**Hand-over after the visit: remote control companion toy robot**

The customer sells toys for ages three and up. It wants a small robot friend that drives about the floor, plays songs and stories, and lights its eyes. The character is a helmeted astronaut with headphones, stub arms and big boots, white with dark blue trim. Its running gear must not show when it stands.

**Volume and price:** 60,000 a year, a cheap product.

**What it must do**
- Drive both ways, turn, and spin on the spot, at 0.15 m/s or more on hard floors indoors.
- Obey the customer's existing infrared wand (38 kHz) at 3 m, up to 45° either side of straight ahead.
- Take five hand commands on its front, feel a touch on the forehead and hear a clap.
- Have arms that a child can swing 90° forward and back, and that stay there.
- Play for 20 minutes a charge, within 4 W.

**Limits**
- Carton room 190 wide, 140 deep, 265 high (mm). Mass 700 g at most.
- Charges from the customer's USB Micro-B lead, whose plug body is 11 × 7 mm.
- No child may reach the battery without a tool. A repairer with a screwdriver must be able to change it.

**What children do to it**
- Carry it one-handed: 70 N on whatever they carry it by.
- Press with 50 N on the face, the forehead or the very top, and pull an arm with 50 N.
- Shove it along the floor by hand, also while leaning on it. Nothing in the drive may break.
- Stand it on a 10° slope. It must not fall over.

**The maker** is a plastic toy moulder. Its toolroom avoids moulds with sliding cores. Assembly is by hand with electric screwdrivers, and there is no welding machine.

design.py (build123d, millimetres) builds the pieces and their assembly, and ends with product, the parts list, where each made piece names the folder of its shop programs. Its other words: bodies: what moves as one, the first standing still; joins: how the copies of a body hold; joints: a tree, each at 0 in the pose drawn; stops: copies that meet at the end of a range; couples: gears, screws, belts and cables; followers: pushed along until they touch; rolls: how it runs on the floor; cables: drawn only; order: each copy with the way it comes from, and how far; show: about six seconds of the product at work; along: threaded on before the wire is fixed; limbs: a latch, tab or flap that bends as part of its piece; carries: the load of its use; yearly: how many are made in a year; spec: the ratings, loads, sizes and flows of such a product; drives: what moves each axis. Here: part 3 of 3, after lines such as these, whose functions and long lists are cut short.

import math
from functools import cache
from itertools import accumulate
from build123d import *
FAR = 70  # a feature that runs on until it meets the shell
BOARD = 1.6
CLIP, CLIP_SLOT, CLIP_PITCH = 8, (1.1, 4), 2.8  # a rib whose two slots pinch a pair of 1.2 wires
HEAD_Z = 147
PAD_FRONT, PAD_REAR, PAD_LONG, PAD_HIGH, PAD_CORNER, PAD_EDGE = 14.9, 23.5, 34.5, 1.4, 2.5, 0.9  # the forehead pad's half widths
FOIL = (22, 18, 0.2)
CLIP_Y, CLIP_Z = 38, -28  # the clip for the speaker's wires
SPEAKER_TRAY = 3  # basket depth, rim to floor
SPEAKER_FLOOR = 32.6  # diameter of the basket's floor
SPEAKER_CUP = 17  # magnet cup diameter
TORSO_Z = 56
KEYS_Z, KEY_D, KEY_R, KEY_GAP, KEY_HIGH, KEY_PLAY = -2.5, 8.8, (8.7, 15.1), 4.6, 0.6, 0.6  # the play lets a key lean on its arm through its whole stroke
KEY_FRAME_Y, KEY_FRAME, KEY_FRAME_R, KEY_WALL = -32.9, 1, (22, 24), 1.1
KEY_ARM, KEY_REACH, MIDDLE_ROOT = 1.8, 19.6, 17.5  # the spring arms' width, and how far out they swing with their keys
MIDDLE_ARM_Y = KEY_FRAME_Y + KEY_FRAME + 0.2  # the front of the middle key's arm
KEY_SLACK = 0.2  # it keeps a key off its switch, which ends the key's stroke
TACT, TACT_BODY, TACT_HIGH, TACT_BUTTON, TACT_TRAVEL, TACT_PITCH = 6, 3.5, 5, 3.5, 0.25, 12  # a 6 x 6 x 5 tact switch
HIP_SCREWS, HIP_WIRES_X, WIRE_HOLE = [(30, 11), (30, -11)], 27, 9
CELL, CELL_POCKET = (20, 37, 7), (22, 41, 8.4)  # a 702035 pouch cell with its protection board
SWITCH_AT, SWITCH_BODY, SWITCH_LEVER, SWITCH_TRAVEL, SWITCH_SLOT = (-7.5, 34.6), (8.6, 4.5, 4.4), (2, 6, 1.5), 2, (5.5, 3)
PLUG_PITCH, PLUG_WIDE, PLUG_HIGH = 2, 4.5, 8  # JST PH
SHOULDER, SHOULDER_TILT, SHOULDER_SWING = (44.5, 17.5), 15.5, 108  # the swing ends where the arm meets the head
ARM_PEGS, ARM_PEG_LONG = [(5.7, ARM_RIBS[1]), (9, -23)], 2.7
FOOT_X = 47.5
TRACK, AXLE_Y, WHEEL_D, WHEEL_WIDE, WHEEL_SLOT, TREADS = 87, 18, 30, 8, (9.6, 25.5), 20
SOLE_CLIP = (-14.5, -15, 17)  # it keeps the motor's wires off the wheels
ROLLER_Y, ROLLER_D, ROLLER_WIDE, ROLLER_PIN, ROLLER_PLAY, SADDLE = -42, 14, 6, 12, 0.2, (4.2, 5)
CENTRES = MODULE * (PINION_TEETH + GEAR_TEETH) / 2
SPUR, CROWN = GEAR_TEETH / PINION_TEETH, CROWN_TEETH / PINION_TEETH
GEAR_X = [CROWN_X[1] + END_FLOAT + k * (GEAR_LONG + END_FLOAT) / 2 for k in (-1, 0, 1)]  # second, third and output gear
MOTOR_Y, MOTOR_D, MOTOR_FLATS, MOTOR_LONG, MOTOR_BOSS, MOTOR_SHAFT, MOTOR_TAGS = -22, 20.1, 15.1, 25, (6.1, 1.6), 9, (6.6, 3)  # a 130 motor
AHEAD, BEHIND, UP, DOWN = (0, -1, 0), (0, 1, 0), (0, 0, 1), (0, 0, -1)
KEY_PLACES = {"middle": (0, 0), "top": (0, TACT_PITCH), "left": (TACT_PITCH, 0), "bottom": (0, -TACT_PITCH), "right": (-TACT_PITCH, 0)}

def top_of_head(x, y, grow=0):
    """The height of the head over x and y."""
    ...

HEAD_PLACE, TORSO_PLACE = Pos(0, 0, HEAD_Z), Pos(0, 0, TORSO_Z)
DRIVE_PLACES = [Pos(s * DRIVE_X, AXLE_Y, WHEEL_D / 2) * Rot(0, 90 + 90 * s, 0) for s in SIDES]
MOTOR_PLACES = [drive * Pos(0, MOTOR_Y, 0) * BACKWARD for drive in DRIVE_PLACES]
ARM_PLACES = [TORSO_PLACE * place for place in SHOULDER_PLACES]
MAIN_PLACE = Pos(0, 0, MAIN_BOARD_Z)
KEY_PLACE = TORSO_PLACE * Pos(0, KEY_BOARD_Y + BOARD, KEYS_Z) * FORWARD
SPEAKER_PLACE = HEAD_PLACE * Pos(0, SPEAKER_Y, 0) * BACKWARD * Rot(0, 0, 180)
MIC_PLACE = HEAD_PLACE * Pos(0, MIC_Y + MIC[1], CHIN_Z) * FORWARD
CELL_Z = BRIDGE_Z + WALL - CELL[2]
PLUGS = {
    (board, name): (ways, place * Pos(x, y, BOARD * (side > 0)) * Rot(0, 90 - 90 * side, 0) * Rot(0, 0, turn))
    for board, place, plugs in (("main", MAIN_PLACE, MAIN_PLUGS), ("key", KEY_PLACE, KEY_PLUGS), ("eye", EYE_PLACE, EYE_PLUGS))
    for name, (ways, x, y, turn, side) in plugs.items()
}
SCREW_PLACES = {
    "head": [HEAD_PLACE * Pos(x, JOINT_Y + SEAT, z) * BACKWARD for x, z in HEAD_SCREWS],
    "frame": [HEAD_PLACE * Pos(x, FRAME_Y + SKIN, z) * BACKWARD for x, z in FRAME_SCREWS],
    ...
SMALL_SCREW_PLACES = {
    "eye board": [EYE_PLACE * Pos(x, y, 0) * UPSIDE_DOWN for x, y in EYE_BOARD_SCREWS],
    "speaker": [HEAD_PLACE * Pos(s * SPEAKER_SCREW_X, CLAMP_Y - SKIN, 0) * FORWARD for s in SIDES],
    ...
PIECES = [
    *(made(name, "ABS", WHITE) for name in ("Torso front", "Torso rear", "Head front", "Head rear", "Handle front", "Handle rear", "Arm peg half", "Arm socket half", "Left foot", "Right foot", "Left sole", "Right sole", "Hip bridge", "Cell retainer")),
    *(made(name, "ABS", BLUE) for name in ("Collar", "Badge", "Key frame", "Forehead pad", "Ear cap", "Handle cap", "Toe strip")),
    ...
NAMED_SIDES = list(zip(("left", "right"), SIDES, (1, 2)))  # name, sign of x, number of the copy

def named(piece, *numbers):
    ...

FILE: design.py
def screws(group):
    """The copies in one group of screws."""
    piece, groups = ("Screw", SCREW_PLACES) if group in SCREW_PLACES else ("Small screw", SMALL_SCREW_PLACES)
    owners = [name for name, places in groups.items() for _ in places]
    return [f"{piece}-{n}" for n, owner in enumerate(owners, 1) if owner == group]


def plugs(board):
    """The copies of the plugs on one board."""
    kinds = {"Two-way plug": 2, "Three-way plug": 3, "Six-way plug": 6, "Eight-way plug": 8}
    return [f"{piece}-{n}" for piece, size in kinds.items() for n, key in enumerate([key for key, (ways, _) in PLUGS.items() if ways == size], 1) if key[0] == board]


def spot(place, x=0, y=0, z=0):
    return [round(v, 2) for v in (place * Pos(x, y, z)).position]


def shoulder_axis(s):
    return [s * math.cos(math.radians(SHOULDER_TILT)), 0, math.sin(math.radians(SHOULDER_TILT))]


# ---- What moves

def hinge(name, at, axis=(1, 0, 0), **more):
    return {"name": name, "type": "hinge", "on": "body", "moves": name, "at": list(at), "axis": list(axis), **more}

def slide(name, at, axis, travel):
    return {"name": name, "type": "slide", "on": "body", "moves": name, "at": at, "axis": list(axis), "range": [0, travel]}


BODIES, JOINTS, COUPLES, STOPS, LIMBS, FOLLOWERS = {"body": ["Torso front-1"]}, [], [], [], [], []
for (side, s, n), drive, arm in zip(NAMED_SIDES, DRIVE_PLACES, ARM_PLACES):
    train = [  # from the wheel to the motor: the body, its gear, the gear's place and axis, and its turns for one of the gear before
        (f"{side} wheel", f"Output gear-{n}", spot(drive, GEAR_X[2]), (1, 0, 0), 1),
        (f"{side} third gear", f"Compound gear-{2 * n}", spot(drive, GEAR_X[1], -CENTRES), (1, 0, 0), -SPUR),
        (f"{side} second gear", f"Compound gear-{2 * n - 1}", spot(drive, GEAR_X[0]), (1, 0, 0), -SPUR),
        (f"{side} crown gear", f"Crown gear-{n}", spot(drive, 0, -CENTRES), (1, 0, 0), -SPUR),
        (f"{side} rotor", f"Motor pinion-{n}", spot(drive, 0, MOTOR_Y), BEHIND, s * CROWN),
    ]
    BODIES |= {name: [gear] for name, gear, *_ in train}
    BODIES[f"{side} wheel"] += [f"Axle-{n}", f"Clutch star-{n}", f"Wheel hub-{n}", f"Tyre-{n}"]
    BODIES[f"{side} rotor"] += [f"Motor shaft-{n}"]
    BODIES |= {f"{side} support wheel": [f"Support wheel-{n}"], f"{side} arm": [f"Arm peg half-{n}", f"Arm socket half-{n}", f"Shoulder ring-{n}"]}
    JOINTS += [hinge(name, at, axis) for name, _, at, axis, _ in train]
    JOINTS += [hinge(f"{side} support wheel", (s * TRACK / 2, ROLLER_Y, ROLLER_D / 2))]
    JOINTS += [hinge(f"{side} arm", spot(arm), [-s * v for v in shoulder_axis(s)], range=[-SHOULDER_SWING, SHOULDER_SWING], holds_by=[f"Shoulder ring-{n}", "Torso front-1"])]
    COUPLES += [{"follows": fast[0], "drive": slow[0], "ratio": fast[4], "between": [fast[1], slow[1]]} for slow, fast in zip(train, train[1:])]
    ahead, behind = [f"Arm {half} half-{n}" for half in ("peg", "socket")[::s]]
    STOPS += [{"joint": f"{side} arm", "at": SHOULDER_SWING, "between": [ahead, "Head front-1"]}, {"joint": f"{side} arm", "at": -SHOULDER_SWING, "between": [behind, "Head rear-1"]}]

for n, (key, (x, z)) in enumerate(KEY_PLACES.items(), 1):
    if x or z:
        out, root, y = Vector(x, 0, z).normalized(), KEY_FRAME_R[0], KEY_FRAME_Y + KEY_FRAME / 2
    else:
        out, root, y = Vector(1, 0, 1).normalized(), MIDDLE_ROOT, MIDDLE_ARM_Y + KEY_FRAME / 2
    along = Vector(out.Z, 0, -out.X)
    corners = [out * (KEY_R[0] - 1.3) - along * (KEY_R[0] + 1.1) if x or z else -out * KEY_D * 0.75, out * min(root, KEY_REACH) + along * (KEY_R[0] + 1.1) * bool(x or z)]
    box = [[pick(p.X for p in corners), deep, KEYS_Z + pick(p.Z for p in corners)] for pick, deep in ((min, -FAR), (max, y + KEY_FRAME / 2 + 0.1))]
    swing = math.degrees((TACT_TRAVEL + KEY_SLACK) / (root - math.hypot(x, z)))
    LIMBS.insert(0, {"name": f"{key} key", "of": "Key frame-1", "box": box, "at": list(Vector(0, y, TORSO_Z + KEYS_Z) + out * root), "axis": list(along), "range": [0, round(swing - 0.02, 2)]})
    BODIES[f"{key} button"] = [f"Tact button-{n}"]
    JOINTS += [slide(f"{key} button", spot(KEY_PLACE, x, z, BOARD + TACT_BODY), BEHIND, TACT_TRAVEL)]
    FOLLOWERS += [{"joint": f"{key} button", "between": [f"Tact button-{n}", f"{key} key"], "toward": -1}]

BODIES["power lever"] = ["Switch lever-1"]
JOINTS += [slide("power lever", spot(MAIN_PLACE, *SWITCH_AT, BOARD + SWITCH_BODY[2] / 2), (1, 0, 0), SWITCH_TRAVEL)]

JOINS = [  # "press" on a tyre is its stretch; "glue" is solvent cement on ABS, a bead round the microphone, and adhesive backing on foil, foam and film
    *([f"{a}-{n}", f"{b}-{n}", how] for n in (1, 2) for a, b, how in (
        ("Motor pinion", "Motor shaft", "press"), ("Output gear", "Axle", "press"), ("Clutch star", "Axle", "press"), ("Tyre", "Wheel hub", "press"),
        ("Gear pin", "Inner gear case", "press"), ("Arm peg half", "Arm socket half", "glue"), ("Motor capacitor", "Motor", "solder"))),
    ["Collar-1", "Torso front-1", "glue"], ["Badge-1", "Torso front-1", "glue"], ["Microphone-1", "Head front-1", "glue"],
    ["Touch foil-1", "Forehead pad-1", "glue"], ["Cell foam-1", "Hip bridge-1", "glue"], *([film, "LED frame-1", "glue"] for film in named("Diffuser", 1, 2)),
    *([part, "Main board-1", "solder"] for part in ("Power switch-1", "USB socket-1", *plugs("main"))),
    *([part, "Key board-1", "solder"] for part in (*named("Tact switch", 1, 2, 3, 4, 5), *plugs("key"))),
    *([part, "Eye board-1", "solder"] for part in ("Infrared receiver-1", *plugs("eye"))),
]


# ---- Leads

def ends(board, name):
    """Where the wires leave a plug, in order of rising x, then y: on its top, and a little further out."""
    ways, place = PLUGS[board, name]
    return sorted([spot(place, (k - (ways - 1) / 2) * PLUG_PITCH, 0, PLUG_HIGH + out) for out in (0, 2)] for k in range(ways))


def lead(d, colour, *points):
    path = [Vector(p) for p in points]
    ways = [(b - a).normalized() for a, b in zip(path, path[1:])]
    turns = [ways[0], *((a + b).normalized() for a, b in zip(ways, ways[1:])), ways[-1]]
    return {"d": d, "finish": f"{colour} plastic", "through": [["body", [round(v, 2) for v in p], [round(v, 2) for v in way]] for p, way in zip(path, turns)]}


def harness(d, colours, start, route, finish, spread=(1, 0, 0)):
    """Wires side by side along a route, from one row of ends to another."""
    offsets = [Vector(spread) * (d + 0.2) * (k - (len(colours) - 1) / 2) for k in range(len(colours))]
    return [lead(d, colour, *a, *(Vector(p) + offset for p in route), *b[::-1]) for colour, offset, a, b in zip(colours, offsets, start, finish)]


def tags(place, xs, y, z):
    """Two solder tags on the back of a part."""
    return sorted([spot(place, x, y, z - out) for out in (0, 2)] for x in xs)


POWER_WIRE, SIGNAL_WIRE, PAIR = 1.2, 0.9, ("red", "black")  # 26 and 28 AWG
HEAD_LOOP = [(25.5, 66.8), (30.5, 68.3), (33, 72), (29, 76), (18, 75.5), (10.5, 77), (6.5, 84), (6, 92)]  # y and z; this loop and the next let the plugs be drawn out of the open back
KEY_LOOP = [(17, 21.5, 68.5), (14.5, 13.5, 71), (5, 9, 70), (-7, 6, 69), (-11, -1, 69), (-7, -6, 70), (-1.5, -9.5, 70)]
CABLES = [
    *harness(POWER_WIRE, ("red", "black", "white"), ends("main", "cell"), [(-9, 26.5, 38.5), (-6.5, 23, 38.5)], [[(x, CELL[1] / 2 + out, CELL_Z + CELL[2] / 2) for out in (0, 1.5)] for x in (-6, -4, -2)]),
    *harness(SIGNAL_WIRE, ("yellow", "black"), ends("main", "keys"), KEY_LOOP, ends("key", "main"), (0.7, -0.7, 0)),
    *harness(POWER_WIRE, PAIR, ends("main", "head")[:2], [*((-5.5, y, z) for y, z in HEAD_LOOP), (-6, 13, 101), (-3, 29, 105), (0, 38.5, 111), *((0, CLIP_Y + 3, HEAD_Z + CLIP_Z + z) for z in (-3, 0, 3)), (0, CLIP_Y + 2.5, 130)],
             tags(SPEAKER_PLACE, (-SPEAKER_CUP / 10, SPEAKER_CUP / 10), -(SPEAKER_FLOOR + SPEAKER_CUP) / 4, -SPEAKER_TRAY - 1.3), (CLIP_PITCH / (POWER_WIRE + 0.2), 0, 0)),
    *harness(SIGNAL_WIRE, ("red", "black", "blue", "green", "yellow", "white"), ends("main", "head")[2:], [*((2.5, y, z) for y, z in HEAD_LOOP), (0, 9, 126), (0, 7, 137)], ends("eye", "main")),
    *harness(SIGNAL_WIRE, PAIR, ends("eye", "microphone"), [(-13.5, 6.5, 135.5), (-13, 5, 122), (-8, -10, 108), (-1, -26, 103.5)], tags(MIC_PLACE, (-1, 1), 0, -0.2)),
    lead(SIGNAL_WIRE, "green", *ends("eye", "touch")[0], (-1, 6.5, 175), (-1, 1, 190), (0, -11, 201), *(spot(HEAD_PLACE, 0, -12, top_of_head(0, -12, PAD_HIGH - 2.02 - FOIL[2]) - less) for less in (2, 0))),
]
for (side, s, _), motor in zip(NAMED_SIDES, MOTOR_PLACES):
    down = [(23, 0, 66.5), (HIP_WIRES_X + 0.5, 0, 61), (HIP_WIRES_X, 0, 46), (HIP_WIRES_X, 0, 32)]
    clipped = [[(FOOT_X + SOLE_CLIP[0] + t * CLIP_PITCH / 2, SOLE_CLIP[1] + y, SOLE_CLIP[2] - 3) for y in (3, 0, -3)] for t in (-1, 1)]
    in_foot = [(29.5, -5, 21), *clipped[0], (36, -25, 18.5), (47, -35, 19), (53.8, -37.5, 16.5)], [(32, -3, 22), *clipped[1], (39, -23, 20), (49.5, -35.5, 21.5), (63, -38.5, 19), (68.3, -37, 16)]
    for colour, start, route, finish in zip(PAIR, ends("main", f"{side} motor"), in_foot, tags(motor, (MOTOR_TAGS[0], -MOTOR_TAGS[0]), 0, -MOTOR_LONG - MOTOR_TAGS[1])[::s]):
        CABLES += [lead(POWER_WIRE, colour, *start, *((s * x, y + start[0][1], z) for x, y, z in down), *((s * x, y, z) for x, y, z in route), *finish[::-1])]


# ---- Order of assembly

def put(parts, way=None, travel=30):
    return {"put": [parts] if isinstance(parts, str) else parts, **({"from": list(way), "travel": travel} if way else {})}


def group(name, first, *steps):
    return {"group": name, "steps": [put(first), *steps]}


def side_groups(side, s, n):
    """The drive on its sole, and the arm."""
    inboard, outboard = (-s, 0, 0), (s, 0, 0)
    return [
        group(f"{side} motor", [f"Motor-{n}", f"Motor shaft-{n}"], put(f"Motor pinion-{n}", BEHIND), put(f"Motor capacitor-{n}", AHEAD)),
        group(f"{side} axle", f"Axle-{n}", put(f"Output gear-{n}", outboard)),
        group(f"{side} wheel", f"Wheel hub-{n}", put(f"Tyre-{n}", inboard), put(f"Clutch star-{n}", inboard)),
        group(f"{side} drive", f"Inner gear case-{n}",
              *(put(part, outboard, 40) for part in (f"Gear pin-{n}", f"@{side} axle", *named("Compound gear", 2 * n, 2 * n - 1), f"@{side} motor", f"Crown gear-{n}", f"Outer gear case-{n}")),
              put(named("Case screw", 2 * n - 1, 2 * n), outboard), put(f"@{side} wheel", inboard)),
        group(f"{side} support", f"Support wheel-{n}", put(f"Support pin-{n}", outboard)),
        group(f"{side} sole", f"{side.title()} sole-1", put(f"@{side} drive", UP, 40), put(screws("drive")[2 * n - 2 : 2 * n], UP), put(f"@{side} support", UP)),
        group(f"{side} arm", f"Arm peg half-{n}", put(f"Arm socket half-{n}", (0, s, 0)), put(f"Shoulder ring-{n}", [-v for v in shoulder_axis(s)], 15)),
    ]


ORDER = [  # the gears are greased before their case is shut, and the leads are plugged in before each shell is, the cell's last; neither is a step here
    *(step for side in NAMED_SIDES for step in side_groups(*side)),
    group("main board", "Main board-1", put(["Power switch-1", "Switch lever-1"], UP), put(["USB socket-1", *(plug for plug in plugs("main") if plug != "Three-way plug-1")], UP), put("Three-way plug-1", DOWN)),
    group("legs", "Hip bridge-1", put(["Left foot-1", "Right foot-1"], DOWN), put(screws("hip"), UP), put(named("Toe strip", 1, 2), DOWN),
          put("@left sole", DOWN, 50), put("@right sole", DOWN, 50), put(screws("sole"), DOWN),
          *(put(part, UP) for part in ("Cell foam-1", "Cell-1", "Cell retainer-1", screws("retainer"), "@main board", screws("main board")))),
    group("handle", "Handle front-1", *(put(part, BEHIND) for part in ("Handle cap-1", "Handle rear-1", screws("handle")))),
    group("pad", "Forehead pad-1", put("Touch foil-1", DOWN)),
    group("eye board", "Eye board-1", put(plugs("eye"), BEHIND), put("Infrared receiver-1", AHEAD)),
    group("eyes", "LED frame-1", put(named("Diffuser", 1, 2), AHEAD), put("@eye board", BEHIND), put(screws("eye board"), BEHIND)),
    group("back of head", "Head rear-1", *(put(part, AHEAD, 70) for part in ([f"Speaker {part}-1" for part in ("basket", "cone", "gasket", "terminals")], "Speaker clamp-1", screws("speaker")))),
    group("head", "Head front-1", *(put(part, BEHIND, 80) for part in ("@pad", "Microphone-1", "Visor-1", "@eyes", screws("frame"), named("Ear cap", 1, 2), "@handle", "@back of head", screws("head")))),
    group("key board", "Key board-1", *(put([f"Tact switch-{n}", f"Tact button-{n}"], AHEAD) for n in range(1, 6)), put(plugs("key"), BEHIND)),
    put("Torso front-1"), put(["Collar-1", "Badge-1"], AHEAD),
    *(put(part, BEHIND, 60) for part in ("Key frame-1", "@key board", screws("key board"))),
    *(put(part, BEHIND, 110) for part in ("@legs", screws("bridge"), "@head", screws("neck"), "@left arm", "@right arm", "Torso rear-1", screws("torso"))),
]

product = {
    "name": "Eternal Light companion toy robot",
    "yearly": 60000,
    "pieces": {name: piece for entry in PIECES for name, piece in entry.items()},
    "bodies": BODIES,
    "joins": JOINS,
    "joints": JOINTS,
    "stops": STOPS,
    "couples": COUPLES,
    "limbs": LIMBS,
    "followers": FOLLOWERS,
    # 1.5 mN m at 0.5 A, which a charged cell drives through the stalled motor, and 6500 rpm free, through 47.2 : 1 at 65 %
    "drives": [{"joint": f"{side} wheel", "by": [f"Motor-{n}", f"Motor shaft-{n}"], "rated": 0.01, "peak": 0.045, "speed": 800, "brake": False} for side, _, n in NAMED_SIDES],
    "rolls": {"along": list(AHEAD), "wheels": [[f"{side} {wheel}", f"{piece}-{n}"] for side, _, n in NAMED_SIDES for wheel, piece in (("wheel", "Tyre"), ("support wheel", "Support wheel"))]},
    # Rails: USB 5 V 0.25 A feeds the charger, which reads the cell's thermistor on a third wire and works from 2 to 44 C. It also holds the load off.
    # The cell, 3.7 V and 2 A at most, feeds through a 1.5 A resettable fuse and the transistors that the power switch works:
    # the motor bridges, the amplifier, the eyes, and a 3.3 V 0.25 A regulator for the logic.
    # On the eye board, the touch chip and the microphone's amplifier have a 2.8 V regulator each, for 1 mA.
    # Motors: 0.21 A at the rated torque, 0.33 to 0.5 A stalled; each has a bridge of four 4 A MOSFETs with two gate drivers, a 0.22 ohm shunt and a 26 AWG pair through its hip.
    # The controller stops a motor that draws over 0.28 A for half a second. There is no stop button: the power switch cuts the drives.
    # Through the neck, on one plug: a pair from the PAM8302A to the speaker, and six wires for eyes, infrared receiver, touch chip and microphone.
    # Keys: a resistor ladder on one analogue input.
    "cables": CABLES,
    "order": ORDER,
    "show": [
        {"move": {"power lever": SWITCH_TRAVEL}, "seconds": 0.3},
        {"move": {"top key": 2.5}, "seconds": 0.2},
        {"move": {"top key": 0}, "light": True, "seconds": 0.7},
        {"move": {"left arm": 95, "right arm": 95}, "seconds": 0.9},
        {"move": {"roll": 250}, "seconds": 1.5},
        {"move": {"left arm": -40, "right arm": 40}, "seconds": 0.7},
        {"move": {"roll": 0, "left arm": 0, "right arm": 0}, "seconds": 1.5},
    ],
    "carries": [{"on": ["Handle front-1", "Handle rear-1"], "newtons": 70}],
    "spec": {"size": [170, 125, 260], "grams": 615, "volts": 3.7, "watts": 4, "run_hours": 0.33, "loads": [
        {"on": "Handle front-1", "newtons": 70, "way": list(UP)},
        {"on": "Forehead pad-1", "newtons": 50, "way": list(DOWN)},
        {"on": "Handle cap-1", "newtons": 50, "way": list(DOWN)},
        {"on": "Visor-1", "newtons": 50, "way": list(BEHIND)},
        {"on": "Arm peg half-1", "newtons": 50, "way": shoulder_axis(1), "at": spot(ARM_PLACES[0], ARM_PEGS[1][0], -2, ARM_PEGS[1][1] - 5)},
    ]},
}
